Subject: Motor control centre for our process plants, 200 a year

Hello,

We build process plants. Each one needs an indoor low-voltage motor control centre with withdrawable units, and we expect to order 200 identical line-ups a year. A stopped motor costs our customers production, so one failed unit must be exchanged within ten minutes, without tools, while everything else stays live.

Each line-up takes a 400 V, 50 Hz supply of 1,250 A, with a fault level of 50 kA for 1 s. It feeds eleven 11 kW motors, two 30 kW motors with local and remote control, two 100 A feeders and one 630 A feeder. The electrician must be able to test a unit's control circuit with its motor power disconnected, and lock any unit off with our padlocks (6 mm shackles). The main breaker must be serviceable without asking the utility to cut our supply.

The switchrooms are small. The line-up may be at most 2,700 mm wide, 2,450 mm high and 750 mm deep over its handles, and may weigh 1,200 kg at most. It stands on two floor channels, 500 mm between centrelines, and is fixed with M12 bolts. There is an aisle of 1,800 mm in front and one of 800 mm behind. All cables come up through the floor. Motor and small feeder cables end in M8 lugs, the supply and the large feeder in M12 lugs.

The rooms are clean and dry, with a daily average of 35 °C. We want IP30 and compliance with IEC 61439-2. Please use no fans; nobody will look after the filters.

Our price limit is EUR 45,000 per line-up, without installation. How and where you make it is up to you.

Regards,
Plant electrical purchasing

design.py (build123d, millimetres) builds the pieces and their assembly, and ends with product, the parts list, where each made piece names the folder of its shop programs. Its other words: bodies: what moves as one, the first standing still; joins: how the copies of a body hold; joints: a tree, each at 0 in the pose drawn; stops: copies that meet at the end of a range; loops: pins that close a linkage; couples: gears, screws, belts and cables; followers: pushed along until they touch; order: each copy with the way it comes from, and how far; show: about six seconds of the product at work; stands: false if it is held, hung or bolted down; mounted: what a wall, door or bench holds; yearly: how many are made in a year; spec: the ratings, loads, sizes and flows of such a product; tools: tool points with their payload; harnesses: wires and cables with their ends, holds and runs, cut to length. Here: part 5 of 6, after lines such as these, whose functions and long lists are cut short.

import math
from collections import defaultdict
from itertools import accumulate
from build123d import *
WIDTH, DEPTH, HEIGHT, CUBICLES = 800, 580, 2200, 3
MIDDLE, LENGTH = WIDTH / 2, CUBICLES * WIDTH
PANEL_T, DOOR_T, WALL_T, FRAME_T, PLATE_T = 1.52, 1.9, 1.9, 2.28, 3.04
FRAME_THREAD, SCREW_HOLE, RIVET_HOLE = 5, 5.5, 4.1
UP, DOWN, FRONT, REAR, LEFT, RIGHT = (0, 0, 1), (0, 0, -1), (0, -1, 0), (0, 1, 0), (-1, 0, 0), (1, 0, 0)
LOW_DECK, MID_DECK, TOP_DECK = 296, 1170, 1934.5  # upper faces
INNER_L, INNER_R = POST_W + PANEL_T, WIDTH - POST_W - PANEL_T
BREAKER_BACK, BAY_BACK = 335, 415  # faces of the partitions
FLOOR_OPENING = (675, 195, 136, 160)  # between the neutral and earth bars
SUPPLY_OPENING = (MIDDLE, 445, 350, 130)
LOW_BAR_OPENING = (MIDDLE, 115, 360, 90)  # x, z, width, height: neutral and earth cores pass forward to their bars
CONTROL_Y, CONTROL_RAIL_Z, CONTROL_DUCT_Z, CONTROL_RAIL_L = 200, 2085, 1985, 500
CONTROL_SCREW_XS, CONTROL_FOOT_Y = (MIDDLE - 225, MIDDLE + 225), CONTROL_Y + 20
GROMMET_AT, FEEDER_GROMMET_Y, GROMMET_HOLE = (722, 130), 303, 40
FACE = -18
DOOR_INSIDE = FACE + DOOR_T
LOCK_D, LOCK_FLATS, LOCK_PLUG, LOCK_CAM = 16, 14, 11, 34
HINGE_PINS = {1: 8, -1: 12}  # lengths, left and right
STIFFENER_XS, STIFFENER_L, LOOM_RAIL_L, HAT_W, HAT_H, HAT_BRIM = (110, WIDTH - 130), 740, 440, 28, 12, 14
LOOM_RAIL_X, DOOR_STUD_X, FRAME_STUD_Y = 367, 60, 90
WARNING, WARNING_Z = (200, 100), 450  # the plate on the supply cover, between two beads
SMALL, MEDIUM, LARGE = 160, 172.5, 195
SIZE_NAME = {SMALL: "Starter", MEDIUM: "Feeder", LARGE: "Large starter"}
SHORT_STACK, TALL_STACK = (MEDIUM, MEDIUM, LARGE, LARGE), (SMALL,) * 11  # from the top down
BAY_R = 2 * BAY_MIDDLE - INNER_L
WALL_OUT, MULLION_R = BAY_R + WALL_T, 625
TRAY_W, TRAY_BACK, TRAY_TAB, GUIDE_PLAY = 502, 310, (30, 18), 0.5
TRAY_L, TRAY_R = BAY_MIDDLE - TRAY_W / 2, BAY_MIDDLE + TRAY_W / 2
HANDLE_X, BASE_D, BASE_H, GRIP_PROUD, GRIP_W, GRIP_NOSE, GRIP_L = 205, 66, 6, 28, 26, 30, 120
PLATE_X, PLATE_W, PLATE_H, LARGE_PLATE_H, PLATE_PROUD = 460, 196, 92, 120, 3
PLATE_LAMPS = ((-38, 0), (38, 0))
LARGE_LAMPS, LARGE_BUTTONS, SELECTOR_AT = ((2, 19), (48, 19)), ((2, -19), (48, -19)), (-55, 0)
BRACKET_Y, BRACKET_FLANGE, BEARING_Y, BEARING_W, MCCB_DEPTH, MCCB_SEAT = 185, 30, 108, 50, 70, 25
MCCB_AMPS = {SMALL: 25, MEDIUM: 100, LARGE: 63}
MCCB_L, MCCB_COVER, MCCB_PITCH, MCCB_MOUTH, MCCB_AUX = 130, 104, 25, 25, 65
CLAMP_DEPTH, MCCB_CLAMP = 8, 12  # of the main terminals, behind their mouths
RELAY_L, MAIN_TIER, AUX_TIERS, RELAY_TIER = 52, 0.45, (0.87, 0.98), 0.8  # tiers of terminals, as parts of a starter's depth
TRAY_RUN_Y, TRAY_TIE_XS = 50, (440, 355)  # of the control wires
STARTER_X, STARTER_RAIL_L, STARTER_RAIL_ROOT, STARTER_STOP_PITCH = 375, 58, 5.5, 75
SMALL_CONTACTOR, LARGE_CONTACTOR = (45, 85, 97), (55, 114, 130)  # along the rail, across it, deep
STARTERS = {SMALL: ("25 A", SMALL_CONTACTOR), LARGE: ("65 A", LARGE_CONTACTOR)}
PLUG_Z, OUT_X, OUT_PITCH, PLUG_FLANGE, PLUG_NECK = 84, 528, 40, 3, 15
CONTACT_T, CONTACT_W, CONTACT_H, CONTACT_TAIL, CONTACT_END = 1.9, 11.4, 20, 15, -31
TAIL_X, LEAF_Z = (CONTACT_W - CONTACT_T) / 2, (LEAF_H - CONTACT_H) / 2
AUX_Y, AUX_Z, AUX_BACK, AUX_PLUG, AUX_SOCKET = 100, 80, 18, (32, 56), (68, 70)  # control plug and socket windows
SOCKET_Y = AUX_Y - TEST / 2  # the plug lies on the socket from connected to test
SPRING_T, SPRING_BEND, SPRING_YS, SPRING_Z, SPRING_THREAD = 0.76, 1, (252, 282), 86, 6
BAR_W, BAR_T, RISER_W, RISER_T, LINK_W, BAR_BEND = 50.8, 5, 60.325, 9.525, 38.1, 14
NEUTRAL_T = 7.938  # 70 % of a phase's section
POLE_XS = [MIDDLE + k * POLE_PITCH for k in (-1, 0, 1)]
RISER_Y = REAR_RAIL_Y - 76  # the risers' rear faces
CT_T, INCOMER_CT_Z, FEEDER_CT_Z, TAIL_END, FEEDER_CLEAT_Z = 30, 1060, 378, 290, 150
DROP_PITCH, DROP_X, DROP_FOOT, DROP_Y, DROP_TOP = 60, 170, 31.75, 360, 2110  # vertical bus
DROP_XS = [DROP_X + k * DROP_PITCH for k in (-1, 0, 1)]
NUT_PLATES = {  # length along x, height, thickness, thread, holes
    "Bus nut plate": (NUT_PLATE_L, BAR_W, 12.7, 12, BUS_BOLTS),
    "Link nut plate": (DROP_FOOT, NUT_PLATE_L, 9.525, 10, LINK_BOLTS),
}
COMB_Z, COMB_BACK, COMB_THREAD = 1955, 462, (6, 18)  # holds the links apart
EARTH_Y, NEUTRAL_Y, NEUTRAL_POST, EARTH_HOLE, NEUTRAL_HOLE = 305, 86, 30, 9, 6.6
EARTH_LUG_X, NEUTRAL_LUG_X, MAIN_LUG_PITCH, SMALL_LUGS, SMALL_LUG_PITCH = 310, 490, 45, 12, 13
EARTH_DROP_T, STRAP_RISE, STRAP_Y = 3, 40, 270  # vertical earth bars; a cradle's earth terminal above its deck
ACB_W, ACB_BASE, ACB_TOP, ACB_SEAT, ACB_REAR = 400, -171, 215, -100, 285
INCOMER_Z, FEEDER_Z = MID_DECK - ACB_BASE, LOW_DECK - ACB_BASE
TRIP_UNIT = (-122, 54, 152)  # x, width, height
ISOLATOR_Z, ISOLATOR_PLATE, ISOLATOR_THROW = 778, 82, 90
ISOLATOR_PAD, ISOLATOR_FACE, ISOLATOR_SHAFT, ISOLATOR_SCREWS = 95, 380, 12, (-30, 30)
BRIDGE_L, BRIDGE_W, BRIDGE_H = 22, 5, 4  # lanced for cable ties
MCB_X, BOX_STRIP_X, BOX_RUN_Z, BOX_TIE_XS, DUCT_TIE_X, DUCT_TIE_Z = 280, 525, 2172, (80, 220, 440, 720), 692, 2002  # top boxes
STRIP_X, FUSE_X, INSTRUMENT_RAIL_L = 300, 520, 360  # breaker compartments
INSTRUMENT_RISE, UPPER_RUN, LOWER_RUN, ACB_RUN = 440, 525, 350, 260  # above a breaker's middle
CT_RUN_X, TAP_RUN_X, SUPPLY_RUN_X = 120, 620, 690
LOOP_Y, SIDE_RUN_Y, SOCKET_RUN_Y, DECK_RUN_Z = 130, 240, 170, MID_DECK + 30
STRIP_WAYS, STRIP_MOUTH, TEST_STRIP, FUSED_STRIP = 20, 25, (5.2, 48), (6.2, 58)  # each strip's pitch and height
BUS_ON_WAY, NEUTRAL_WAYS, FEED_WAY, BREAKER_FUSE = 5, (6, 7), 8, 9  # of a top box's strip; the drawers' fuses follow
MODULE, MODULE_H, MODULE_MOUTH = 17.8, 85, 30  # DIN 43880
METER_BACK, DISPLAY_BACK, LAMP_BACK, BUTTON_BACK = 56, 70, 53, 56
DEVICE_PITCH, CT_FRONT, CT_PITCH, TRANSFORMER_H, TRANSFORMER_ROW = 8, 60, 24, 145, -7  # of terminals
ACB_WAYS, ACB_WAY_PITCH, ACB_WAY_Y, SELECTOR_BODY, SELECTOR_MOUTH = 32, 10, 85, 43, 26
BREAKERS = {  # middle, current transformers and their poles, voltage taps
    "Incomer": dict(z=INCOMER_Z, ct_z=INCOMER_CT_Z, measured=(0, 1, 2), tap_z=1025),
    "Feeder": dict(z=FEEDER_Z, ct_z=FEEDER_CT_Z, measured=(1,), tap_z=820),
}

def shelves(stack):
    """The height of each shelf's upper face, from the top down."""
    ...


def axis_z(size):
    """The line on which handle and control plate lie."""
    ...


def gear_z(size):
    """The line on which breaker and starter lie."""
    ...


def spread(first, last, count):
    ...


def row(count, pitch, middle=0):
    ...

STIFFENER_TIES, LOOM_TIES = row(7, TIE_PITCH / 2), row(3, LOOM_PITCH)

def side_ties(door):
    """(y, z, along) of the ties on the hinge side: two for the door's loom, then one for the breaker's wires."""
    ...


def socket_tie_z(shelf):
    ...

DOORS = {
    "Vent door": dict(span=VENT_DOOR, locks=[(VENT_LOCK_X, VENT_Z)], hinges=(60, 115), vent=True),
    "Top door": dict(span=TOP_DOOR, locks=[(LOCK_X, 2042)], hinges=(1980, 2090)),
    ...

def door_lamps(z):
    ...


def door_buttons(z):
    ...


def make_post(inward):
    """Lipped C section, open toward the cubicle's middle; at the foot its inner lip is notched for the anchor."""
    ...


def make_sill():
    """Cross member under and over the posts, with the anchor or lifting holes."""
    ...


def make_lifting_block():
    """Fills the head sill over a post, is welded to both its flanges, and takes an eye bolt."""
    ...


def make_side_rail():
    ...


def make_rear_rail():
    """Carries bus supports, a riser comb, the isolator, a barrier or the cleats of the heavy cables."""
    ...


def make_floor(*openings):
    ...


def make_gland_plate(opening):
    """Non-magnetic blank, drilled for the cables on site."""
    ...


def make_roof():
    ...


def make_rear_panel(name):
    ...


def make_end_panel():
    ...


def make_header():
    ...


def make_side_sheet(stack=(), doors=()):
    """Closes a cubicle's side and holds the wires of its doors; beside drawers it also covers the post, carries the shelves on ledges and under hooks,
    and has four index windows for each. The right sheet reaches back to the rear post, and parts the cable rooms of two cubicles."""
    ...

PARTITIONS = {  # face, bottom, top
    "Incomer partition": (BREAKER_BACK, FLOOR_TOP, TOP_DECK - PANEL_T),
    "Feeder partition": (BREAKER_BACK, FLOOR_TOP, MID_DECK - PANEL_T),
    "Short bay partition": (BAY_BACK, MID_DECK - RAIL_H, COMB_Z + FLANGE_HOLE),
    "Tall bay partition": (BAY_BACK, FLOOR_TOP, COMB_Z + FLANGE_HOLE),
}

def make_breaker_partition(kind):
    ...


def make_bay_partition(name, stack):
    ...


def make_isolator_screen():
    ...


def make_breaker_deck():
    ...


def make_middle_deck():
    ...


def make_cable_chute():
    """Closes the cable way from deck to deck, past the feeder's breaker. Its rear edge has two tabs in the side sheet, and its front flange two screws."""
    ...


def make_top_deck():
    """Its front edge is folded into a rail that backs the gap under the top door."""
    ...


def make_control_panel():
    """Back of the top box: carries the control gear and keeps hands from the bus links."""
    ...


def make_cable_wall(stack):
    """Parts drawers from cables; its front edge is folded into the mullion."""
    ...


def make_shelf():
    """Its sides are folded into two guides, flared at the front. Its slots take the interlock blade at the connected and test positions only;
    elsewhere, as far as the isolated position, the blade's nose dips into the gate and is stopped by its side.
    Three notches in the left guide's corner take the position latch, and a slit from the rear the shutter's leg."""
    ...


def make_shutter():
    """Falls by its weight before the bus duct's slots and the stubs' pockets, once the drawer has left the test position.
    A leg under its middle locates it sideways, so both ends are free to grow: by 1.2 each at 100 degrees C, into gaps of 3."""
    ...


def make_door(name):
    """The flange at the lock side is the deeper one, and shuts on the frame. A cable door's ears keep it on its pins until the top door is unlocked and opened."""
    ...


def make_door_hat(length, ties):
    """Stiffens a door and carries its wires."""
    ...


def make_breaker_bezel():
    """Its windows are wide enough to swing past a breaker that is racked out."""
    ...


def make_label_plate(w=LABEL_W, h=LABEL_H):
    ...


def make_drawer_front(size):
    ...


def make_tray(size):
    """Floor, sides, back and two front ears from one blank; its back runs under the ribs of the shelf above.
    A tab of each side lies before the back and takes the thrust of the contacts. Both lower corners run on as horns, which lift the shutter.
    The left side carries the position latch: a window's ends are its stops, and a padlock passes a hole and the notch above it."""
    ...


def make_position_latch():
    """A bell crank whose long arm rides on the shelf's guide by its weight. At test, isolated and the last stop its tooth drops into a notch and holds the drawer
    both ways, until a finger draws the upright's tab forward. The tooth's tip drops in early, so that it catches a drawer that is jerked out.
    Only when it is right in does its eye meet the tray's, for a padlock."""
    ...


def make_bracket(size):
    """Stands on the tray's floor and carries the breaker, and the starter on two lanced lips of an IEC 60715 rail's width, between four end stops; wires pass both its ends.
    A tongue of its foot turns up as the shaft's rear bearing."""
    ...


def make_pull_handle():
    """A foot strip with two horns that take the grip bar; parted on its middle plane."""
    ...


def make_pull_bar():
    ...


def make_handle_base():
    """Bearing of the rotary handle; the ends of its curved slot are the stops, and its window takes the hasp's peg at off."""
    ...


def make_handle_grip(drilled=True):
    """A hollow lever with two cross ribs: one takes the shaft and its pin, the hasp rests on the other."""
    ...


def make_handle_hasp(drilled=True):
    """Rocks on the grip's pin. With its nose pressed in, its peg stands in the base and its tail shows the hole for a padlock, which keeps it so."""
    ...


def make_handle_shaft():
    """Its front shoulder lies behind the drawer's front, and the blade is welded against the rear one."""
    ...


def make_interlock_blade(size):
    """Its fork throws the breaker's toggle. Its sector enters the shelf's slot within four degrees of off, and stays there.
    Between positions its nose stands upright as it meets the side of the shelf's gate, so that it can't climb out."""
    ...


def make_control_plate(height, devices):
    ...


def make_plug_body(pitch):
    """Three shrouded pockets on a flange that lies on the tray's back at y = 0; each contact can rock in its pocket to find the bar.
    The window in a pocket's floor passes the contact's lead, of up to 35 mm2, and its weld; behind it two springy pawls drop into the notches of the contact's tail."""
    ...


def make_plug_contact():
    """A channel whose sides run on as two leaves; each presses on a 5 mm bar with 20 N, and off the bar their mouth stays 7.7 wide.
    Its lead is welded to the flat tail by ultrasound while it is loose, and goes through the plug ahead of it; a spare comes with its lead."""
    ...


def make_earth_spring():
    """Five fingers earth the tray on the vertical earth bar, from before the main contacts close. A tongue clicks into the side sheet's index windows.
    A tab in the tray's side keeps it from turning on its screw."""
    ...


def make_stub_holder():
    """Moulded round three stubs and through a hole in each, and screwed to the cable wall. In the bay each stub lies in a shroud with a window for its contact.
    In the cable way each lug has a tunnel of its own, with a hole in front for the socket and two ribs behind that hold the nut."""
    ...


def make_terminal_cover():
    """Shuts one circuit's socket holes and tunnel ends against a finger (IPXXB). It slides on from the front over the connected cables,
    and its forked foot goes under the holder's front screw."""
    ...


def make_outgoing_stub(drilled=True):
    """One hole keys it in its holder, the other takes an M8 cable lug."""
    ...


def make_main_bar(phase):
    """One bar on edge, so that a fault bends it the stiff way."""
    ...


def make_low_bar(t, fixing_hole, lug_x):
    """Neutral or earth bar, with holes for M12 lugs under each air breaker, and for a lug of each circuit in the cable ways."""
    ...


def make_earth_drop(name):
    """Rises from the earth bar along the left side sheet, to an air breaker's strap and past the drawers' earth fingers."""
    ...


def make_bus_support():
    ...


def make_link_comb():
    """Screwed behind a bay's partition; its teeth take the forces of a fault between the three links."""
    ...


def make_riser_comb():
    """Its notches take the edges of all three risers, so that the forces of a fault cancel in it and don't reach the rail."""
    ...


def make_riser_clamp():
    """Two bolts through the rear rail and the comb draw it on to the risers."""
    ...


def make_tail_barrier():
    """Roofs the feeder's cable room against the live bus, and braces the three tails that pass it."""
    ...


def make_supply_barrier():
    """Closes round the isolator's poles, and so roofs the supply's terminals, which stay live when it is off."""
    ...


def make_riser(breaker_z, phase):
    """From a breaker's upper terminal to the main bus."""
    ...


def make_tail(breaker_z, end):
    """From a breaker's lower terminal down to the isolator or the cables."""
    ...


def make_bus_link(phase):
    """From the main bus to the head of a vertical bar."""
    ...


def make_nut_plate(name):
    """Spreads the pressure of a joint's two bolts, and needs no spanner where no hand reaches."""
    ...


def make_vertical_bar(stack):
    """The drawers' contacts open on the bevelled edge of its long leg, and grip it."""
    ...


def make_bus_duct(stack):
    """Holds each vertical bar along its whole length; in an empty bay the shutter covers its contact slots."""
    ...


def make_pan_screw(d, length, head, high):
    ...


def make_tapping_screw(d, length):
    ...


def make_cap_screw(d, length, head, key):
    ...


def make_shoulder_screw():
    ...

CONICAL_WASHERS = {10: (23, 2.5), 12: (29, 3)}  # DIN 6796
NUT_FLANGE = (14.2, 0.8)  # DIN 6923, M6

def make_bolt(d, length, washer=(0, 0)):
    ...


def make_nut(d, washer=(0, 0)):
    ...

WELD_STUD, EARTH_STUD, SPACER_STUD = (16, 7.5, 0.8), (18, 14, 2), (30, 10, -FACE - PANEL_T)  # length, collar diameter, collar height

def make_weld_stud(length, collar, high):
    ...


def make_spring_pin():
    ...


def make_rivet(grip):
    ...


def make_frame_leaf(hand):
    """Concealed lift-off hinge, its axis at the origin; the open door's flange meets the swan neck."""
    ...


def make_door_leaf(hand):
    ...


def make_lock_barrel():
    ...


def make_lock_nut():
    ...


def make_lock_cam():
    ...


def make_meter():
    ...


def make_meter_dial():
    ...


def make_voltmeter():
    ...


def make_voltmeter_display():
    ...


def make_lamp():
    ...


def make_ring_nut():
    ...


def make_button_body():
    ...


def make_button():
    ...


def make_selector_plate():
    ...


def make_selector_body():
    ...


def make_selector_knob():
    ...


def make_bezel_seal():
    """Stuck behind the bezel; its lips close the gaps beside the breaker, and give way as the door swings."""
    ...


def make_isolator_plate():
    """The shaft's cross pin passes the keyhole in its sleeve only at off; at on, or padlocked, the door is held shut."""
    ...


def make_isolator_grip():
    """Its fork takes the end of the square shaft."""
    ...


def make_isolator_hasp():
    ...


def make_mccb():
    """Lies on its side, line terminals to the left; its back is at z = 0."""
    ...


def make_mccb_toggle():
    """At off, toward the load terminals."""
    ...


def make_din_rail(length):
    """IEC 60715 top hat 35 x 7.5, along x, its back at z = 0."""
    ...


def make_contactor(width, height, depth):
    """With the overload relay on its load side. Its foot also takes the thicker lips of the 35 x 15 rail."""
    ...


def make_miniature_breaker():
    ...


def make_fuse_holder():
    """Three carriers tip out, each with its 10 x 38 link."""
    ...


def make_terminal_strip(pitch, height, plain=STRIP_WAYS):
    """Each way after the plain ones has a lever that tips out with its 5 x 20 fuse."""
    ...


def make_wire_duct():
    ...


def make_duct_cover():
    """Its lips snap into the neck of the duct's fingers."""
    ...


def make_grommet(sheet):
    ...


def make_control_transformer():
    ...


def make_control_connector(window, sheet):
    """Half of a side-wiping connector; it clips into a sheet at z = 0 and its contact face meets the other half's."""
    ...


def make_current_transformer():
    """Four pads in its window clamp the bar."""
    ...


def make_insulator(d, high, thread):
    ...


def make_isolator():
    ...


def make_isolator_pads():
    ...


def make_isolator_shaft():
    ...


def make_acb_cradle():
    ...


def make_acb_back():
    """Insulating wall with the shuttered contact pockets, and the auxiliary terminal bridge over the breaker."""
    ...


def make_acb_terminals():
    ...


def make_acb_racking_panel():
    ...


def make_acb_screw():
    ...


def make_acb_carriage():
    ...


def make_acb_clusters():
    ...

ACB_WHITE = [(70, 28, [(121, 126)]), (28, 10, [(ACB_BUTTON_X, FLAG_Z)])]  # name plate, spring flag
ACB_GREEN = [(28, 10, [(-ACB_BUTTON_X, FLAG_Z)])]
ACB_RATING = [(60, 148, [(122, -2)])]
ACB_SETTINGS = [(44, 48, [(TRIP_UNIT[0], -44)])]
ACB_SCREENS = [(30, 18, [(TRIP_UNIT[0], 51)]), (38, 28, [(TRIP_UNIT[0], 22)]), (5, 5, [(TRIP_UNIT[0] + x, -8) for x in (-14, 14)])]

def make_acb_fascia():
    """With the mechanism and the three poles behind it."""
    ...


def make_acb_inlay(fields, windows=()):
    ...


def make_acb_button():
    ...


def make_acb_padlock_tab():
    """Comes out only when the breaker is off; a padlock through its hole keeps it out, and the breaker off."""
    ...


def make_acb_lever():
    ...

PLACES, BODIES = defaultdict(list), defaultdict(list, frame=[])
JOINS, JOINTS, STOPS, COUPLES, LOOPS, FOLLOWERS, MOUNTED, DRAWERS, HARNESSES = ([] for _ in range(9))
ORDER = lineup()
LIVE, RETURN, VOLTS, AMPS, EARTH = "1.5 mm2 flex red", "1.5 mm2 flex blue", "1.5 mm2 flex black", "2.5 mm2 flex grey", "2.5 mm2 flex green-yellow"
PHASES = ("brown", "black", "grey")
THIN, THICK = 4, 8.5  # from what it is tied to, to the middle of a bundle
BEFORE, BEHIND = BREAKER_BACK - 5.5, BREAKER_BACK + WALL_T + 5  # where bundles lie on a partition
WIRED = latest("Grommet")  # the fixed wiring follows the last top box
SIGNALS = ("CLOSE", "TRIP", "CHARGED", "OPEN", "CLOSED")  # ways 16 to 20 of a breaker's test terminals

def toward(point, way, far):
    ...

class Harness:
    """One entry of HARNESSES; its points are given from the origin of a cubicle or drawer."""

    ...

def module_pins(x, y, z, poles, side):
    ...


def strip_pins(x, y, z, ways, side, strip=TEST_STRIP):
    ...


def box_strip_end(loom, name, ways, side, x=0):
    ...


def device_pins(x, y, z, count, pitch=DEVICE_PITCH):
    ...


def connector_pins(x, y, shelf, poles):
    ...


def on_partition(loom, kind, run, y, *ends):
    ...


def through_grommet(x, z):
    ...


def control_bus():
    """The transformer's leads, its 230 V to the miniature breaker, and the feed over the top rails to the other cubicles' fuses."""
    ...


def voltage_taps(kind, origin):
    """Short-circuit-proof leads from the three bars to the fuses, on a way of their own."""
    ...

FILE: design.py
def door_crossing(loom, door, side, stand, devices):
    """Down the side sheet, in a loop under spiral wrap to the door's stiffener, and along its loom rail to the devices. Gives the first tie."""
    (rail_z, run_z), middle, x, y = DOORS[door]["loom"], sum(DOORS[door]["span"]) / 2, INNER_L + BRIDGE_H + stand, DOOR_INSIDE + HAT_H + PANEL_T + BRIDGE_H
    first, fixed = (loom.hold((x, tie_y, z), along, side) for tie_y, z, along in side_ties(door)[:2])
    low = max(middle + z for z in STIFFENER_TIES if middle + z < rail_z - 50)
    moving = loom.hold((STIFFENER_XS[0], y + stand, low), UP, "Door stiffener")
    ties = [(LOOM_RAIL_X + at, y + off, rail_z) for at, off in zip(LOOM_TIES, spread(stand, THIN, len(LOOM_TIES)))]
    loom.run(first, (x, LOOP_Y, run_z), fixed)
    loom.run(fixed, (STIFFENER_XS[0] - 20, LOOP_Y / 2, (low + rail_z) / 2 - 200), moving, length=400, cover="spiral")
    loom.run(moving, (STIFFENER_XS[0], y + stand, rail_z), *loom.trunk(ties, RIGHT, "Loom rail", devices))
    return first


def meter_end(loom, name, x, z):
    return loom.end(name, "Meter", device_pins(x, FACE + METER_BACK, z, 2), REAR)


def door_loom(kind, origin, side):
    """From the upper side of the test terminals to the instruments, lamps and buttons of a breaker's door."""
    door, z, measured = DOORS[kind + " door"], BREAKERS[kind]["z"], [k + 1 for k in BREAKERS[kind]["measured"]]
    loom, y = Harness(kind + " door loom", origin, f"@{kind.lower()} door"), BREAKER_BACK - THICK
    devices = [meter_end(loom, f"A{k}", *at) for k, at in zip(measured, door["meters"])]
    for names, pieces, points, back, count in ((["V"], ["Voltmeter"], door["displays"], DISPLAY_BACK, 5),
                                               (["H1", "H2", "H3"], ["Yellow lamp", "Green lamp", "Red lamp"], door_lamps(door["lamps"]), LAMP_BACK, 2),
                                               (["S1", "S2"], ["Button body"] * 2, door_buttons(door["lamps"]), BUTTON_BACK, 2)):
        devices += [loom.end(name, piece, device_pins(x, FACE + back, high, count), REAR) for name, piece, (x, high) in zip(names, pieces, points)]
    strip = loom.end("X", "Test terminals", strip_pins(STRIP_X, BREAKER_BACK, z + INSTRUMENT_RISE, (*measured, 4, 5, 8, 11, 12, 14, *range(16, 21)), UP), UP)
    first, high = door_crossing(loom, kind + " door", side, THICK, devices), z + UPPER_RUN
    loom.run(strip, (*loom.starts[strip][:2], high), (STRIP_X - 50, y, high), *on_partition(loom, kind, "upper", y), (loom.starts[first][0], y, high), first)
    for k in measured:
        loom.wire(f"I{k}", AMPS, 5, f"X.{k}", f"A{k}.1")
    loom.wire("I0", AMPS, 5, "X.4", *(f"A{k}.2" for k in measured))
    for k, way in enumerate((5, 8, 11), 1):
        loom.wire(f"U{k}", VOLTS, 0.01, f"X.{way}", f"V.{k}")
    loom.wire("L", LIVE, 0.9, "X.12", "V.4", "S1.1", "S2.1")
    loom.wire("N", RETURN, 0.03, "X.14", "V.5", "H1.2", "H2.2", "H3.2")
    for way, (net, pin) in enumerate(zip(SIGNALS, ("S1.2", "S2.2", "H1.1", "H2.1", "H3.1")), 16):
        loom.wire(net, LIVE, 0.9 if pin[0] == "S" else 0.01, f"X.{way}", pin)


def earth_strap(door, origin):
    loom, z, collar = Harness(door + " earth strap", origin, "@" + door.lower()), DOORS[door]["earth"], EARTH_STUD[2]
    fixed = loom.end("frame", "Earth stud", [(INNER_L + collar, FRAME_STUD_Y, z)], DOWN, "ring M6", row=RIGHT)
    moving = loom.end("door", "Earth stud", [(DOOR_STUD_X, DOOR_INSIDE + collar, z)], DOWN, "ring M6", row=REAR)
    loom.run(fixed, (DOOR_STUD_X + 10, FRAME_STUD_Y / 2, z - 110), moving, length=260)
    loom.wire("PE", "6 mm2 flex green-yellow", 0, "frame.1", "door.1")


def cradle_strap(kind, origin):
    """Two tubular lugs 95-8: one bolted on the vertical earth bar, the other on the cradle's terminal."""
    loom, z = Harness(kind + " cradle earth strap", origin, WIRED), BREAKERS[kind]["z"] + ACB_BASE + STRAP_RISE
    left, right, turn = INNER_L + EARTH_DROP_T, MIDDLE - ACB_W / 2 - 2, STRAP_Y - 110
    bar = loom.end("bar", "Frame bolt", [(left, EARTH_Y, z)], FRONT, "ring M8", row=RIGHT, mm2=95)
    cradle = loom.end("cradle", "ACB cradle", [(right, STRAP_Y, z)], FRONT, "ring M8", row=LEFT, mm2=95)
    loom.run(bar, (left + 14, turn, z), (right - 14, turn, z), cradle, radius=55)
    loom.wire("PE", "95 mm2 flex green-yellow", 0, "bar.1", "cradle.1")


def cubicle_loom(name, origin, stack, kind=None):
    """From the top box's fuses down past the drawers' control sockets to the breaker's compartment; the incomer's also joins the miniature breaker to its strip."""
    loom, y, fuses = Harness(name, origin, WIRED), CONTROL_Y - STRIP_MOUTH, [BREAKER_FUSE + k for k in range(1, len(stack) + 1)]
    ways = [NEUTRAL_WAYS[1], *fuses] + [NEUTRAL_WAYS[0], BREAKER_FUSE] * bool(kind) + [3, 4, BUS_ON_WAY, FEED_WAY] * (kind == "Incomer")
    x, stand = loom.starts[box_strip_end(loom, "XT", sorted(ways), DOWN)][0], BRIDGE_H + (6.5 if stack == TALL_STACK else 5)
    duct, start = {"in": loom.nearest("Wire duct", (MIDDLE, 0, 0))}, ["XT", (x, y, CONTROL_DUCT_Z)]
    if kind == "Incomer":
        start = [loom.hold(start[1], RIGHT)]
        loom.run(*start, "XT")
        loom.end("Q", "Miniature breaker", module_pins(MCB_X, CONTROL_Y, CONTROL_RAIL_Z, 2, DOWN), DOWN)
        loom.run("Q", (MCB_X, CONTROL_Y - MODULE_MOUTH, CONTROL_DUCT_Z), *start, **duct)
        loom.wire("FEED", LIVE, 2.5, "Q.1", f"XT.{FEED_WAY}")
        loom.wire("N", RETURN, 2.5, "Q.2", f"XT.{NEUTRAL_WAYS[1]}")
    tie = loom.hold((DUCT_TIE_X, CONTROL_Y - stand, DUCT_TIE_Z), RIGHT, "Control panel")
    loom.run(*start, (CONTROL_SCREW_XS[1], y, CONTROL_DUCT_Z), tie, **duct)
    way = [tie, (GROMMET_AT[0], *loom.starts[tie][1:]), (*GROMMET_AT, DUCT_TIE_Z), (*GROMMET_AT, TOP_DECK - 22)]
    if stack:
        x, wall = WALL_OUT + stand, ("Short" if stack == SHORT_STACK else "Tall") + " cable wall"
        sockets = [loom.end(f"XS{k}", "Control socket", connector_pins(BAY_R + AUX_BACK, SOCKET_Y, z, (1, 2)), RIGHT) for k, z in enumerate(shelves(stack), 1)]
        way += [(x, SOCKET_RUN_Y, TOP_DECK - 14), *loom.trunk([(x, SOCKET_RUN_Y, socket_tie_z(z)) for z in shelves(stack)], DOWN, wall, sockets, goes_on=bool(kind))]
        for fuse, socket in zip(fuses, sockets):
            loom.wire(f"F{fuse}", LIVE, 0.1, f"XT.{fuse}", socket + ".1")
        loom.wire("N", RETURN, len(stack) / 10, f"XT.{NEUTRAL_WAYS[1]}", *(socket + ".2" for socket in sockets))
        if kind:
            way += [(x, SOCKET_RUN_Y, DECK_RUN_Z), loom.hold((x, SIDE_RUN_Y, DECK_RUN_Z), REAR, wall), (x, FEEDER_GROMMET_Y, DECK_RUN_Z),
                    *((SUPPLY_RUN_X, FEEDER_GROMMET_Y, z) for z in (DECK_RUN_Z, MID_DECK - 35))]
    if kind:
        breaker_wiring(loom, kind, way)
    else:
        loom.run(*way)


def breaker_wiring(loom, kind, way_in):
    """To the lower side of the test terminals: control supply, fuses, current transformers and the breaker's terminal bridge."""
    z, ct_z, measured, incomer = BREAKERS[kind]["z"], BREAKERS[kind]["ct_z"] + CT_T / 2, [k + 1 for k in BREAKERS[kind]["measured"]], kind == "Incomer"
    side, rail_z, low, level = "Incomer side" if incomer else "Short bay side", z + INSTRUMENT_RISE, z + LOWER_RUN, z + ACB_RUN
    gear = [loom.end("F", "Fuse holder", module_pins(FUSE_X, BREAKER_BACK, rail_z, 3, DOWN), DOWN),
            loom.end("X", "Test terminals", strip_pins(STRIP_X, BREAKER_BACK, rail_z, range(11, 21), DOWN), DOWN),
            loom.end("XM", "Test terminals", strip_pins(STRIP_X, BREAKER_BACK, rail_z, range(1, 11) if incomer else (*measured, 4, 5, 8), DOWN), DOWN)]
    fork = loom.hold((CT_RUN_X + 70, BEFORE, low), LEFT)
    loom.run(*way_in, (SUPPLY_RUN_X, BEFORE, way_in[-1][2]), *on_partition(loom, kind, "supply", BEFORE), (SUPPLY_RUN_X, BEFORE, low),
             *on_partition(loom, kind, "lower", BEFORE - 1, *gear), fork)
    loom.wire("L", LIVE, 0.9, f"XT.{BREAKER_FUSE}", "X.12")
    loom.wire("N", RETURN, 0.9, f"XT.{NEUTRAL_WAYS[0]}", "X.14")
    for k, pin in enumerate(("XM.5", "XM.8", "X.11"), 1):
        loom.wire(f"U{k}", VOLTS, 1.7, f"F.{k}", pin)

    across, rising = (on_partition(loom, kind, run, BEHIND) for run in ("ct", "ct riser"))
    transformers = [loom.end(f"TA{k}", "Current transformer", device_pins(POLE_XS[k - 1], RISER_Y - RISER_T / 2 - CT_FRONT, ct_z, 2, CT_PITCH), FRONT) for k in measured[::-1]]
    via = [transformers[0], (loom.starts[transformers[0]][0], BEHIND, ct_z), across[0]]
    for transformer, tie in zip(transformers[1:], across[1:]):
        via += [*loom.fork(loom.starts[tie], LEFT, transformer), tie]
    foot = loom.hold((CT_RUN_X, BEHIND, ct_z), UP) if incomer else (CT_RUN_X, BEHIND, ct_z)
    loom.run(*via, foot, *rising, *through_grommet(CT_RUN_X, low), fork)
    for k in measured:
        loom.wire(f"I{k}", AMPS, 5, f"TA{k}.1", f"XM.{k}")
    loom.wire("I0", AMPS, 5, "XM.4", *(f"TA{k}.2" for k in measured))

    x, pins = INNER_L + BRIDGE_H + 6, device_pins(MIDDLE, ACB_WAY_Y, z + ACB_TOP, ACB_WAYS, ACB_WAY_PITCH)[:9 if incomer else 7]
    turn_x, turn_y = MIDDLE - ACB_W / 2 - 20, SIDE_RUN_Y - 40  # clear of the arc chutes and the door's loop
    loom.run(fork, (CT_RUN_X + 70, BEFORE, level), *on_partition(loom, kind, "breaker", BEFORE), (x, BEFORE, level), loom.hold((x, SIDE_RUN_Y, level), FRONT, side),
             (x, turn_y, level), (turn_x, turn_y, level), (turn_x, ACB_WAY_Y, level), (pins[len(pins) // 2][0], ACB_WAY_Y, level), loom.end("QF", "ACB back wall", pins, UP))
    for k, (net, way) in enumerate(zip(("L", "N", *SIGNALS), (13, *range(15, 21))), 1):
        loom.wire(net, RETURN if net == "N" else LIVE, 0.02 if net in ("CHARGED", "OPEN") else 1, f"X.{way}", f"QF.{k}")

    if incomer:
        door = DOORS["Isolator door"]
        first = door_crossing(loom, "Isolator door", side, THIN, [meter_end(loom, "PV", *door["meters"][0])])
        loom.run(foot, *through_grommet(CT_RUN_X, door["loom"][1]), toward(loom.starts[first], REAR, 40), first)
        loom.wire("FEED", LIVE, 2.45, f"XT.{FEED_WAY}", "QF.8")
        loom.wire("BUS ON", LIVE, 2.45, "QF.9", f"XT.{BUS_ON_WAY}")
        for k, way in enumerate((6, 9), 1):
            loom.wire(f"U{k}", VOLTS, 1.6, f"XM.{way}", f"XT.{2 + k}")
            loom.wire(f"U{k}", VOLTS, 0.01, f"XM.{way + 1}", f"PV.{k}")


POWER = {SMALL: (6, 22, 12), MEDIUM: (35, 100, 26), LARGE: (16, 56, 19)}  # mm2, amps, bend radius


def drawer_power(loom, size):
    """Line contacts, breaker, contactor and overload relay, load contacts; L1 lies on top."""
    (section, amps, radius), middle, y, back = POWER[size], gear_z(size), BRACKET_Y - MCCB_MOUTH, TRAY_BACK + CONTACT_END
    for phase, (pole, k, colour) in enumerate(zip(DROP_XS, (1, 0, -1), PHASES), 1):
        z, turn_x, turn_y = middle + k * MCCB_PITCH, TRAY_L + 34, back - 34
        x, line_z, load_x, load_z = pole + TAIL_X, PLUG_Z + LEAF_Z, OUT_X + LEAF_Z, PLUG_Z + k * OUT_PITCH - TAIL_X
        stops = [("Plug contact", (x, back, line_z), FRONT), *((f"Drawer breaker {MCCB_AMPS[size]} A", toward((HANDLE_X, y, z), out, MCCB_L / 2 - MCCB_CLAMP), out) for out in (LEFT, RIGHT))]
        ways = [[(x, back - 20, line_z), (turn_x, y + 50, z + 4), (turn_x, y, z)] if phase == 1 else [(x, turn_y, line_z), (turn_x, turn_y - 25, z - 4), (turn_x, y, z)]]
        if size in STARTERS:
            rating, (width, height, depth) = STARTERS[size]
            mouth = (STARTER_X - height / 2, BRACKET_Y - MAIN_TIER * depth, middle + 0.3 * k * width)
            ways.append([(HANDLE_X + MCCB_L / 2 + 12, y, z), toward(mouth, LEFT, 12)])
            stops += [("Contactor " + rating, toward(mouth, RIGHT, CLAMP_DEPTH), LEFT), ("Contactor " + rating, toward(mouth, RIGHT, height + RELAY_L - CLAMP_DEPTH), RIGHT)]
        ways.append([(load_x, *stops[-1][1][1:]), (load_x, back - 25, load_z)])
        stops.append(("Plug contact", (load_x, back, load_z), FRONT))
        ends = [loom.end(f"L{phase}{letter}", piece, [point], out, "weld" if piece == "Plug contact" else "ferrule") for letter, (piece, point, out) in zip("abcdef", stops)]
        for stage, (start, corners, end) in enumerate(zip(ends[::2], ways, ends[1::2])):
            loom.run(start, *corners, end, radius=radius)
            loom.wire(f"{stage or ''}L{phase}", f"{section} mm2 silicone {colour}", amps, start + ".1", end + ".1")

def drawer_control(loom, size):
    """From the side plug XP through the breaker's auxiliary contact (1 common, 2 closed, 3 open) to the lamps and the starter."""
    middle, floor = axis_z(size), PANEL_T + BRIDGE_H + {MEDIUM: THIN, SMALL: 5, LARGE: 6.5}[size]

    def upright(x, depth, count, z=gear_z(size)):
        return [(x, BRACKET_Y - depth, high) for high in row(count, DEVICE_PITCH, z)]

    def pilots(letter, pieces, points, back):
        return [loom.end(f"{letter}{k}", piece, device_pins(PLATE_X + x, FACE - PLATE_PROUD + back, middle + z, 2), REAR) for k, (piece, (x, z)) in enumerate(zip(pieces, points), 1)]

    plug = loom.end("XP", "Control plug", connector_pins(TRAY_R - AUX_BACK, AUX_Y, 0, (1, 2, 3, 4) if size in STARTERS else (1, 2)), LEFT)
    devices = [loom.end("QF", f"Drawer breaker {MCCB_AMPS[size]} A", upright(HANDLE_X + MCCB_COVER / 2, MCCB_AUX, 3, gear_z(size) + MCCB_PITCH / 2)[:2 if size in STARTERS else 3], RIGHT),
               *pilots("H", ("Green lamp", "Red lamp"), LARGE_LAMPS if size == LARGE else PLATE_LAMPS, LAMP_BACK)]
    nets = {"L": "XP.1 QF.1", "N": "XP.2 H2.2 H1.2", "ON": "QF.2 H2.1", "OFF": "QF.3 H1.1"}
    if size in STARTERS:  # KM: coil 1-2, make contacts 3-4 and 7-8, break contact 5-6; the plant's run contact joins XP 3 and 4
        rating, (_, height, depth) = STARTERS[size]
        devices += [loom.end("KM", "Contactor " + rating, [pin for tier in AUX_TIERS for pin in upright(STARTER_X - 0.3 * height, tier * depth, 4)], LEFT),
                    loom.end("FR", "Contactor " + rating, upright(STARTER_X + height / 2 + RELAY_L, RELAY_TIER * depth, 2), RIGHT)]
        nets |= {"N": nets["N"] + " KM.2", "READY": "KM.3 QF.2 KM.5 XP.3", "RUN": "XP.4 FR.1", "COIL": "FR.2 KM.1", "ON": "KM.4 H2.1", "OFF": "KM.6 H1.1"}
    if size == LARGE:  # the selector gives control to the plant, or to start button S1 and stop button S2
        devices += [*pilots("S", ["Button body"] * 2, LARGE_BUTTONS, BUTTON_BACK),
                    loom.end("SA", "Selector body", device_pins(PLATE_X + SELECTOR_AT[0], FACE + SELECTOR_MOUTH, middle - SELECTOR_BODY / 2, 3), DOWN)]
        nets |= {"READY": "KM.3 QF.2 KM.5 SA.1", "REMOTE": "SA.3 XP.3", "LOCAL": "SA.2 S2.1", "HOLD": "S2.2 S1.1 KM.7", "RUN": "XP.4 FR.1 S1.2 KM.8"}
    x, y, z = loom.knee(plug)
    loom.run(plug, (x + 8, y, z), (x + 8, y, floor), (x + 16, TRAY_RUN_Y, floor),
             *loom.trunk([(tie, TRAY_RUN_Y, floor) for tie in TRAY_TIE_XS], LEFT, SIZE_NAME[size] + " tray", devices))
    for net, pins in nets.items():
        loom.wire(net, RETURN if net == "N" else LIVE, 0.1, *pins.split())


def wiring():
    control_bus()
    origins = [(k * WIDTH, 0, 0) for k in range(CUBICLES)]
    for kind, origin, side, stack in zip(BREAKERS, origins, ("Incomer side", "Short bay side"), ((), SHORT_STACK)):
        voltage_taps(kind, origin)
        cubicle_loom(kind + " cubicle", origin, stack, kind)
        door_loom(kind, origin, side)
        earth_strap(kind + " door", origin)
        cradle_strap(kind, origin)
    earth_strap("Isolator door", origins[0])
    cubicle_loom("Drawer cubicle", origins[2], TALL_STACK)
    for name, origin, size, open_tray, finished in DRAWERS:
        drawer_power(Harness(name.capitalize() + " power", origin, open_tray, name), size)
        drawer_control(Harness(name.capitalize() + " control", origin, finished, name), size)


wiring()

GREY, RED = "#e2e2d9 paint", "#cf0829 paint"
STEEL, SHEET, GALVANISED, COPPER = "mild steel S235", "steel DC01", "galvanised steel DX51D", "copper ETP"
ACB = "draw-out air circuit breaker 3-pole 1250 A 50 kA, in cradle with lead screw racking, with padlock tab for the off position"
ISOLATOR = "load-break isolator 3-pole 1250 A 690 V with shaft 12 square"
ISOLATOR_HANDLE = "door-coupling isolator handle 82 x 82, padlockable; holds the door shut when on or padlocked"
MCCB = "moulded-case breaker 3-pole {} A, 125 A frame, 50 kA, magnetic trip 12 x rated, with toggle and auxiliary contact"
LOCK = "quarter-turn cam lock 16, grip 30, cam 34"
BUTTON = "push button 22 mm, momentary, 1 NO + 1 NC, 230 V 3 A"
SELECTOR = "rotary cam switch 16 A, 3 positions 1-0-2, plate 48 x 48, 22 mm fixing"


def made(names, material, finish, **more):
    return {name: {"folder": name.lower().replace(" ", "_"), "material": material, "finish": finish, **more} for name in names.split(", ")}


def bought(name, material, finish, grams, *threads):
    return {"bought": name, "material": material, "finish": finish, "grams": grams, **({"threads": list(threads)} if threads else {})}


def thread(male, d, pitch, start, end):
    """Between two points, or two heights on the piece's axis."""
    start, end = (p if isinstance(p, tuple) else (0, 0, p) for p in (start, end))
    return {"male": male, "d": d, "pitch": pitch, "from": start, "to": end}


def copies(name, piece):
    return [place * piece for place in PLACES[name]]


if __name__ == "__main__":
    assembly = Compound(children=[
        *copies("Post", make_post(1)),  # Post
        *copies("Mirrored post", make_post(-1)),  # Mirrored post
        *copies("Sill", make_sill()),  # Sill
        *copies("Lifting block", make_lifting_block()),  # Lifting block
        *copies("Side rail", make_side_rail()),  # Side rail
        *copies("Rear rail", make_rear_rail()),  # Rear rail
        *copies("Roof", make_roof()),  # Roof
        *copies("Rear panel", make_rear_panel("Rear panel")),  # Rear panel
        *copies("Incomer rear panel", make_rear_panel("Incomer rear panel")),  # Incomer rear panel
        *copies("Supply cover", make_rear_panel("Supply cover")),  # Supply cover
        *copies("Feeder rear panel", make_rear_panel("Feeder rear panel")),  # Feeder rear panel
        *copies("Cable cover", make_rear_panel("Cable cover")),  # Cable cover
        *copies("End panel", make_end_panel()),  # End panel
        *copies("Header", make_header()),  # Header
        *copies("Side sheet", make_side_sheet()),  # Side sheet
        *copies("Incomer side", make_side_sheet(doors=("Isolator door", "Incomer door"))),  # Incomer side
        *copies("Incomer floor", make_floor(SUPPLY_OPENING)),  # Incomer floor
        *copies("Feeder floor", make_floor(SUPPLY_OPENING, FLOOR_OPENING)),  # Feeder floor
        *copies("Drawer floor", make_floor(FLOOR_OPENING)),  # Drawer floor
        *copies("Supply gland plate", make_gland_plate(SUPPLY_OPENING)),  # Supply gland plate
        *copies("Cable gland plate", make_gland_plate(FLOOR_OPENING)),  # Cable gland plate
        *copies("Core gland plate", make_gland_plate(LOW_BAR_OPENING)),  # Core gland plate
        *copies("Incomer partition", make_breaker_partition("Incomer")),  # Incomer partition
        *copies("Feeder partition", make_breaker_partition("Feeder")),  # Feeder partition
        *copies("Short bay side", make_side_sheet(SHORT_STACK, ("Feeder door",))),  # Short bay side
        *copies("Short bay partition", make_bay_partition("Short bay partition", SHORT_STACK)),  # Short bay partition
        *copies("Short cable wall", make_cable_wall(SHORT_STACK)),  # Short cable wall
        *copies("Short bus duct", make_bus_duct(SHORT_STACK)),  # Short bus duct
        *copies("Short vertical bar", make_vertical_bar(SHORT_STACK)),  # Short vertical bar
        *copies("Tall bay side", make_side_sheet(TALL_STACK)),  # Tall bay side
        *copies("Tall bay partition", make_bay_partition("Tall bay partition", TALL_STACK)),  # Tall bay partition
        *copies("Tall cable wall", make_cable_wall(TALL_STACK)),  # Tall cable wall
        *copies("Tall bus duct", make_bus_duct(TALL_STACK)),  # Tall bus duct
        *copies("Tall vertical bar", make_vertical_bar(TALL_STACK)),  # Tall vertical bar
        *copies("Isolator screen", make_isolator_screen()),  # Isolator screen
        *copies("Breaker deck", make_breaker_deck()),  # Breaker deck
        *copies("Middle deck", make_middle_deck()),  # Middle deck
        *copies("Cable chute", make_cable_chute()),  # Cable chute
        *copies("Top deck", make_top_deck()),  # Top deck
        *copies("Control panel", make_control_panel()),  # Control panel
        *copies("Shelf", make_shelf()),  # Shelf
        *copies("Shutter", make_shutter()),  # Shutter
        *copies("Stub holder", make_stub_holder()),  # Stub holder
        *copies("Terminal cover", make_terminal_cover()),  # Terminal cover
        *copies("Outgoing stub", make_outgoing_stub()),  # Outgoing stub
        *copies("Bus support", make_bus_support()),  # Bus support
        *copies("Link comb", make_link_comb()),  # Link comb
        *copies("Tail barrier", make_tail_barrier()),  # Tail barrier
        *copies("Supply barrier", make_supply_barrier()),  # Supply barrier
        *copies("Riser comb", make_riser_comb()),  # Riser comb
        *copies("Riser clamp", make_riser_clamp()),  # Riser clamp
        *copies("Main bar L1", make_main_bar(0)),  # Main bar L1
        *copies("Main bar L2", make_main_bar(1)),  # Main bar L2
        *copies("Main bar L3", make_main_bar(2)),  # Main bar L3
        *copies("Incomer riser L1", make_riser(INCOMER_Z, 0)),  # Incomer riser L1
        *copies("Incomer riser L2", make_riser(INCOMER_Z, 1)),  # Incomer riser L2
        *copies("Incomer riser L3", make_riser(INCOMER_Z, 2)),  # Incomer riser L3
        *copies("Feeder riser L1", make_riser(FEEDER_Z, 0)),  # Feeder riser L1
        *copies("Feeder riser L2", make_riser(FEEDER_Z, 1)),  # Feeder riser L2
        *copies("Feeder riser L3", make_riser(FEEDER_Z, 2)),  # Feeder riser L3
        *copies("Bus link L1", make_bus_link(0)),  # Bus link L1
        *copies("Bus link L2", make_bus_link(1)),  # Bus link L2
        *copies("Bus link L3", make_bus_link(2)),  # Bus link L3
        *copies("Isolator riser", make_tail(INCOMER_Z, ISOLATOR_Z + ISOLATOR_PAD)),  # Isolator riser
        *copies("Feeder tail", make_tail(FEEDER_Z, TAIL_END)),  # Feeder tail
        *copies("Bus nut plate", make_nut_plate("Bus nut plate")),  # Bus nut plate
        *copies("Link nut plate", make_nut_plate("Link nut plate")),  # Link nut plate
        *copies("Earth bar", make_low_bar(BAR_T, EARTH_HOLE, EARTH_LUG_X)),  # Earth bar
        *copies("Incomer earth bar", make_earth_drop("Incomer earth bar")),  # Incomer earth bar
        *copies("Vertical earth bar", make_earth_drop("Vertical earth bar")),  # Vertical earth bar
        *copies("Neutral bar", make_low_bar(NEUTRAL_T, NEUTRAL_HOLE, NEUTRAL_LUG_X)),  # Neutral bar
        *copies("Vent door", make_door("Vent door")),  # Vent door
        *copies("Top door", make_door("Top door")),  # Top door
        *copies("Isolator door", make_door("Isolator door")),  # Isolator door
        *copies("Incomer door", make_door("Incomer door")),  # Incomer door
        *copies("Feeder door", make_door("Feeder door")),  # Feeder door
        *copies("Short cable door", make_door("Short cable door")),  # Short cable door
        *copies("Tall cable door", make_door("Tall cable door")),  # Tall cable door
        *copies("Door stiffener", make_door_hat(STIFFENER_L, STIFFENER_TIES)),  # Door stiffener
        *copies("Loom rail", make_door_hat(LOOM_RAIL_L, LOOM_TIES)),  # Loom rail
        *copies("Breaker bezel", make_breaker_bezel()),  # Breaker bezel
        *copies("Label plate", make_label_plate()),  # Label plate
        *copies("Starter front", make_drawer_front(SMALL)),  # Starter front
        *copies("Starter tray", make_tray(SMALL)),  # Starter tray
        *copies("Starter bracket", make_bracket(SMALL)),  # Starter bracket
        *copies("Starter blade", make_interlock_blade(SMALL)),  # Starter blade
        *copies("Feeder front", make_drawer_front(MEDIUM)),  # Feeder front
        *copies("Feeder tray", make_tray(MEDIUM)),  # Feeder tray
        *copies("Feeder bracket", make_bracket(MEDIUM)),  # Feeder bracket
        *copies("Feeder blade", make_interlock_blade(MEDIUM)),  # Feeder blade
        *copies("Large starter front", make_drawer_front(LARGE)),  # Large starter front
        *copies("Large starter tray", make_tray(LARGE)),  # Large starter tray
        *copies("Large starter bracket", make_bracket(LARGE)),  # Large starter bracket
        *copies("Large starter blade", make_interlock_blade(LARGE)),  # Large starter blade
        *copies("Pull handle", make_pull_handle()),  # Pull handle
        *copies("Pull bar", make_pull_bar()),  # Pull bar
        *copies("Handle base", make_handle_base()),  # Handle base
        *copies("Handle grip", make_handle_grip()),  # Handle grip
        *copies("Handle hasp", make_handle_hasp()),  # Handle hasp
        *copies("Handle shaft", make_handle_shaft()),  # Handle shaft
        *copies("Plug contact", make_plug_contact()),  # Plug contact
        *copies("Earth spring", make_earth_spring()),  # Earth spring
        *copies("Position latch", make_position_latch()),  # Position latch
        *copies("Control plate", make_control_plate(PLATE_H, PLATE_LAMPS)),  # Control plate
        *copies("Large control plate", make_control_plate(LARGE_PLATE_H, [*LARGE_LAMPS, *LARGE_BUTTONS, SELECTOR_AT])),  # Large control plate
        *copies("Line plug", make_plug_body(DROP_PITCH)),  # Line plug
        *copies("Load plug", make_plug_body(OUT_PITCH)),  # Load plug
        *copies("Left frame leaf", make_frame_leaf(1)),  # Left frame leaf
        *copies("Left door leaf", make_door_leaf(1)),  # Left door leaf
        *copies("Right frame leaf", make_frame_leaf(-1)),  # Right frame leaf
        *copies("Right door leaf", make_door_leaf(-1)),  # Right door leaf
        *copies("Lock barrel", make_lock_barrel()),  # Lock barrel
        *copies("Lock nut", make_lock_nut()),  # Lock nut
        *copies("Lock cam", make_lock_cam()),  # Lock cam
        *copies("Meter", make_meter()),  # Meter
        *copies("Meter dial", make_meter_dial()),  # Meter dial
        *copies("Voltmeter", make_voltmeter()),  # Voltmeter
        *copies("Voltmeter display", make_voltmeter_display()),  # Voltmeter display
        *copies("Ring nut", make_ring_nut()),  # Ring nut
        *copies("Button body", make_button_body()),  # Button body
        *copies("Selector plate", make_selector_plate()),  # Selector plate
        *copies("Selector body", make_selector_body()),  # Selector body
        *copies("Selector knob", make_selector_knob()),  # Selector knob
        *copies("Isolator", make_isolator()),  # Isolator
        *copies("Isolator pads", make_isolator_pads()),  # Isolator pads
        *copies("Isolator shaft", make_isolator_shaft()),  # Isolator shaft
        *copies("Isolator grip", make_isolator_grip()),  # Isolator grip
        *copies("Isolator hasp", make_isolator_hasp()),  # Isolator hasp
        *copies("Miniature breaker", make_miniature_breaker()),  # Miniature breaker
        *copies("Terminal strip", make_terminal_strip(*FUSED_STRIP, FEED_WAY)),  # Terminal strip
        *copies("Test terminals", make_terminal_strip(*TEST_STRIP)),  # Test terminals
        *copies("Fuse holder", make_fuse_holder()),  # Fuse holder
        *copies("Instrument rail", make_din_rail(INSTRUMENT_RAIL_L)),  # Instrument rail
        *copies("Wire duct", make_wire_duct()),  # Wire duct
        *copies("Duct cover", make_duct_cover()),  # Duct cover
        *copies("Grommet", make_grommet(PANEL_T)),  # Grommet
        *copies("Partition grommet", make_grommet(WALL_T)),  # Partition grommet
        *copies("Control transformer", make_control_transformer()),  # Control transformer
        *copies("Current transformer", make_current_transformer()),  # Current transformer
        *copies("ACB cradle", make_acb_cradle()),  # ACB cradle
        *copies("ACB terminals", make_acb_terminals()),  # ACB terminals
        *copies("ACB racking panel", make_acb_racking_panel()),  # ACB racking panel
        *copies("ACB carriage", make_acb_carriage()),  # ACB carriage
        *copies("ACB clusters", make_acb_clusters()),  # ACB clusters
        *copies("ACB fascia", make_acb_fascia()),  # ACB fascia
        *copies("ACB lever", make_acb_lever()),  # ACB lever
        *copies("ACB back wall", make_acb_back()),  # ACB back wall
        *copies("ACB racking screw", make_acb_screw()),  # ACB racking screw
        *copies("ACB trip unit", make_acb_inlay([(*TRIP_UNIT[1:], [(TRIP_UNIT[0], 0)])], ACB_SCREENS + ACB_SETTINGS)),  # ACB trip unit
        *copies("ACB settings cover", make_acb_inlay(ACB_SETTINGS)),  # ACB settings cover
        *copies("ACB name plate", make_acb_inlay(ACB_WHITE)),  # ACB name plate
        *copies("ACB contact flag", make_acb_inlay(ACB_GREEN)),  # ACB contact flag
        *copies("ACB rating plate", make_acb_inlay(ACB_RATING)),  # ACB rating plate
        *copies("ACB off button", make_acb_button()),  # ACB off button
        *copies("ACB on button", make_acb_button()),  # ACB on button
        *copies("ACB padlock tab", make_acb_padlock_tab()),  # ACB padlock tab
        *copies("Isolator handle plate", make_isolator_plate()),  # Isolator handle plate
        *copies("Bezel seal", make_bezel_seal()),  # Bezel seal
        *copies("Warning plate", make_label_plate(*WARNING)),  # Warning plate
        *copies("Yellow lamp", make_lamp()),  # Yellow lamp
        *copies("Green lamp", make_lamp()),  # Green lamp
        *copies("Red lamp", make_lamp()),  # Red lamp
        *copies("Green button", make_button()),  # Green button
        *copies("Red button", make_button()),  # Red button
        *copies("Drawer breaker 25 A", make_mccb()),  # Drawer breaker 25 A
        *copies("Drawer breaker 63 A", make_mccb()),  # Drawer breaker 63 A
        *copies("Drawer breaker 100 A", make_mccb()),  # Drawer breaker 100 A
        *copies("Breaker toggle 25 A", make_mccb_toggle()),  # Breaker toggle 25 A
        *copies("Breaker toggle 63 A", make_mccb_toggle()),  # Breaker toggle 63 A
        *copies("Breaker toggle 100 A", make_mccb_toggle()),  # Breaker toggle 100 A
        *copies("Contactor 25 A", make_contactor(*SMALL_CONTACTOR)),  # Contactor 25 A
        *copies("Contactor 65 A", make_contactor(*LARGE_CONTACTOR)),  # Contactor 65 A
        *copies("Control rail", make_din_rail(CONTROL_RAIL_L)),  # Control rail
        *copies("Control plug", make_control_connector(AUX_PLUG, PANEL_T)),  # Control plug
        *copies("Control socket", make_control_connector(AUX_SOCKET, WALL_T)),  # Control socket
        *copies("Neutral insulator", make_insulator(30, NEUTRAL_POST, 6)),  # Neutral insulator
        *copies("Frame screw", make_pan_screw(FRAME_THREAD, 10, 9.5, 3.7)),  # Frame screw
        *copies("Side screw", make_cap_screw(FRAME_THREAD, 10, 8.5, 4)),  # Side screw
        *copies("Sheet screw", make_tapping_screw(6.3, 16)),  # Sheet screw
        *copies("Panel screw", make_tapping_screw(4.2, 9.5)),  # Panel screw
        *copies("Bezel screw", make_tapping_screw(4.2, 9.5)),  # Bezel screw
        *copies("Pull screw", make_cap_screw(5, 16, 8.5, 4)),  # Pull screw
        *copies("Breaker screw", make_pan_screw(4, 30, 8, 3.1)),  # Breaker screw
        *copies("Grip pin", make_spring_pin()),  # Grip pin
        *copies("Spring screw", make_pan_screw(SPRING_THREAD, 8, 12, 4.6)),  # Spring screw
        *copies("Latch screw", make_shoulder_screw()),  # Latch screw
        *copies("Comb screw", make_cap_screw(COMB_THREAD[0], 20, 10, 5)),  # Comb screw
        *copies("Handle screw", make_pan_screw(4, 8, 8, 3.1)),  # Handle screw
        *copies("Roof bolt", make_bolt(12, 20)),  # Roof bolt
        *copies("Frame bolt", make_bolt(8, 20)),  # Frame bolt
        *copies("Neutral bolt", make_bolt(6, 12)),  # Neutral bolt
        *copies("Neutral bar bolt", make_bolt(6, 16)),  # Neutral bar bolt
        *copies("Bus bolt", make_bolt(12, 40, CONICAL_WASHERS[12])),  # Bus bolt
        *copies("Clamp bolt", make_bolt(8, 110)),  # Clamp bolt
        *copies("Link bolt", make_bolt(10, 30, CONICAL_WASHERS[10])),  # Link bolt
        *copies("Bus nut", make_nut(12, CONICAL_WASHERS[12])),  # Bus nut
        *copies("Frame nut", make_nut(8)),  # Frame nut
        *copies("Flange nut M6", make_nut(6, NUT_FLANGE)),  # Flange nut M6
        *copies("Weld stud", make_weld_stud(*WELD_STUD)),  # Weld stud
        *copies("Earth stud", make_weld_stud(*EARTH_STUD)),  # Earth stud
        *copies("Header stud", make_weld_stud(*SPACER_STUD)),  # Header stud
        *copies("Wall rivet", make_rivet(PANEL_T + WALL_T)),  # Wall rivet
        *copies("Partition rivet", make_rivet(2 * WALL_T)),  # Partition rivet
    ])

product = {
    "name": "Low-voltage withdrawable motor control centre",
    "yearly": 200,
    "pieces": {
        **made("Post, Mirrored post, Sill, Lifting block, Side rail, Rear rail", STEEL, GREY),
        **made("Incomer floor, Feeder floor, Drawer floor, Roof, Rear panel, Incomer rear panel, Supply cover, Feeder rear panel, Cable cover, End panel, Door stiffener, Loom rail", SHEET, GREY),
        **made(", ".join(DOORS), SHEET, GREY),
        **made("Starter front, Feeder front, Large starter front", SHEET, GREY),
        **made("Header", SHEET, RED),
        **made("Side sheet, Incomer side, Short bay side, Tall bay side, Short cable wall, Tall cable wall, " + ", ".join(PARTITIONS), GALVANISED, "zinc steel"),
        **made("Breaker deck, Middle deck, Top deck, Cable chute, Control panel, Shelf", GALVANISED, "zinc steel"),
        **made("Starter tray, Feeder tray, Large starter tray, Starter bracket, Feeder bracket, Large starter bracket", GALVANISED, "zinc steel"),
        **made("Handle shaft, Starter blade, Feeder blade, Large starter blade, Position latch", STEEL, "zinc steel"),
        **made("Supply gland plate, Cable gland plate, Core gland plate", "aluminium 5052-H32", "aluminium"),
        **made("Pull bar", "aluminium 6063-T6", "aluminium"),
        **made(", ".join(f"{bar} L{k}" for bar in ("Incomer riser", "Feeder riser", "Bus link") for k in (1, 2, 3)), COPPER, "copper"),
        **made("Isolator riser, Feeder tail, Earth bar, Incomer earth bar, Vertical earth bar, Neutral bar", COPPER, "copper"),
        **made("Main bar L1, Main bar L2, Main bar L3, Short vertical bar, Outgoing stub", COPPER, "tin"),
        **made("Tall vertical bar", COPPER, "nickel"),
        **made("Plug contact", "copper CuCr1Zr", "silver"),
        **made("Earth spring", "brass C260", "tin", flexible=True),
        **made("Short bus duct, Tall bus duct", "pultruded GRP", "#b9bcb4 plastic"),
        **made("Bus support, Link comb, Riser comb, Riser clamp, Tail barrier, Supply barrier", "GPO-3 laminate", "#a8322a plastic"),
        **made("Isolator screen, Shutter, Terminal cover", "PC V0", "clear"),
        **made("Line plug, Load plug, Stub holder", "PA6-GF30 V0", "#303236 plastic"),
        **made("Pull handle", "bakelite", "#151515 plastic"),
        **made("Handle base", "PA6-GF30", "#4b545b plastic"),
        **made("Handle grip", "PA6-GF30", "#59636b plastic"),
        **made("Handle hasp", "PA6-GF30", "#dc1f26 plastic"),
        **made("Control plate, Large control plate", "ABS V0", "#2d2e2b plastic"),
        **made("Breaker bezel", "ABS V0", "#1c1d22 plastic"),
        **made("Label plate", "acrylic", "#cbcad0 plastic"),
        **made(", ".join(NUT_PLATES), "steel C45", "zinc steel"),
        **{f"{side} {leaf} leaf": bought(f"concealed lift-off cabinet hinge, weld-on, {side.lower()}, pin {HINGE_PINS[hand]} long, 25 kg a pair", STEEL, GREY, 16)
           for side, hand in (("Left", 1), ("Right", -1)) for leaf in ("frame", "door")},
        "Lock barrel": bought(LOCK, "zinc", "chrome", 14, thread(True, LOCK_D, 1, 0, -16)),
        "Lock nut": bought(LOCK, "zinc steel", "zinc steel", 3, thread(False, LOCK_D, 1, -DOOR_T, -DOOR_T - 3)),
        "Lock cam": bought(LOCK, "zinc steel", "zinc steel", 30),
        "Meter": bought("moving-iron panel meter 72 x 72, 1 W, with shrouded terminals", "PC V0", "#5a5b58 plastic", 150),
        "Meter dial": bought("moving-iron panel meter 72 x 72, 1 W, with shrouded terminals", "PC V0", "#e8e8e6 plastic", 5),
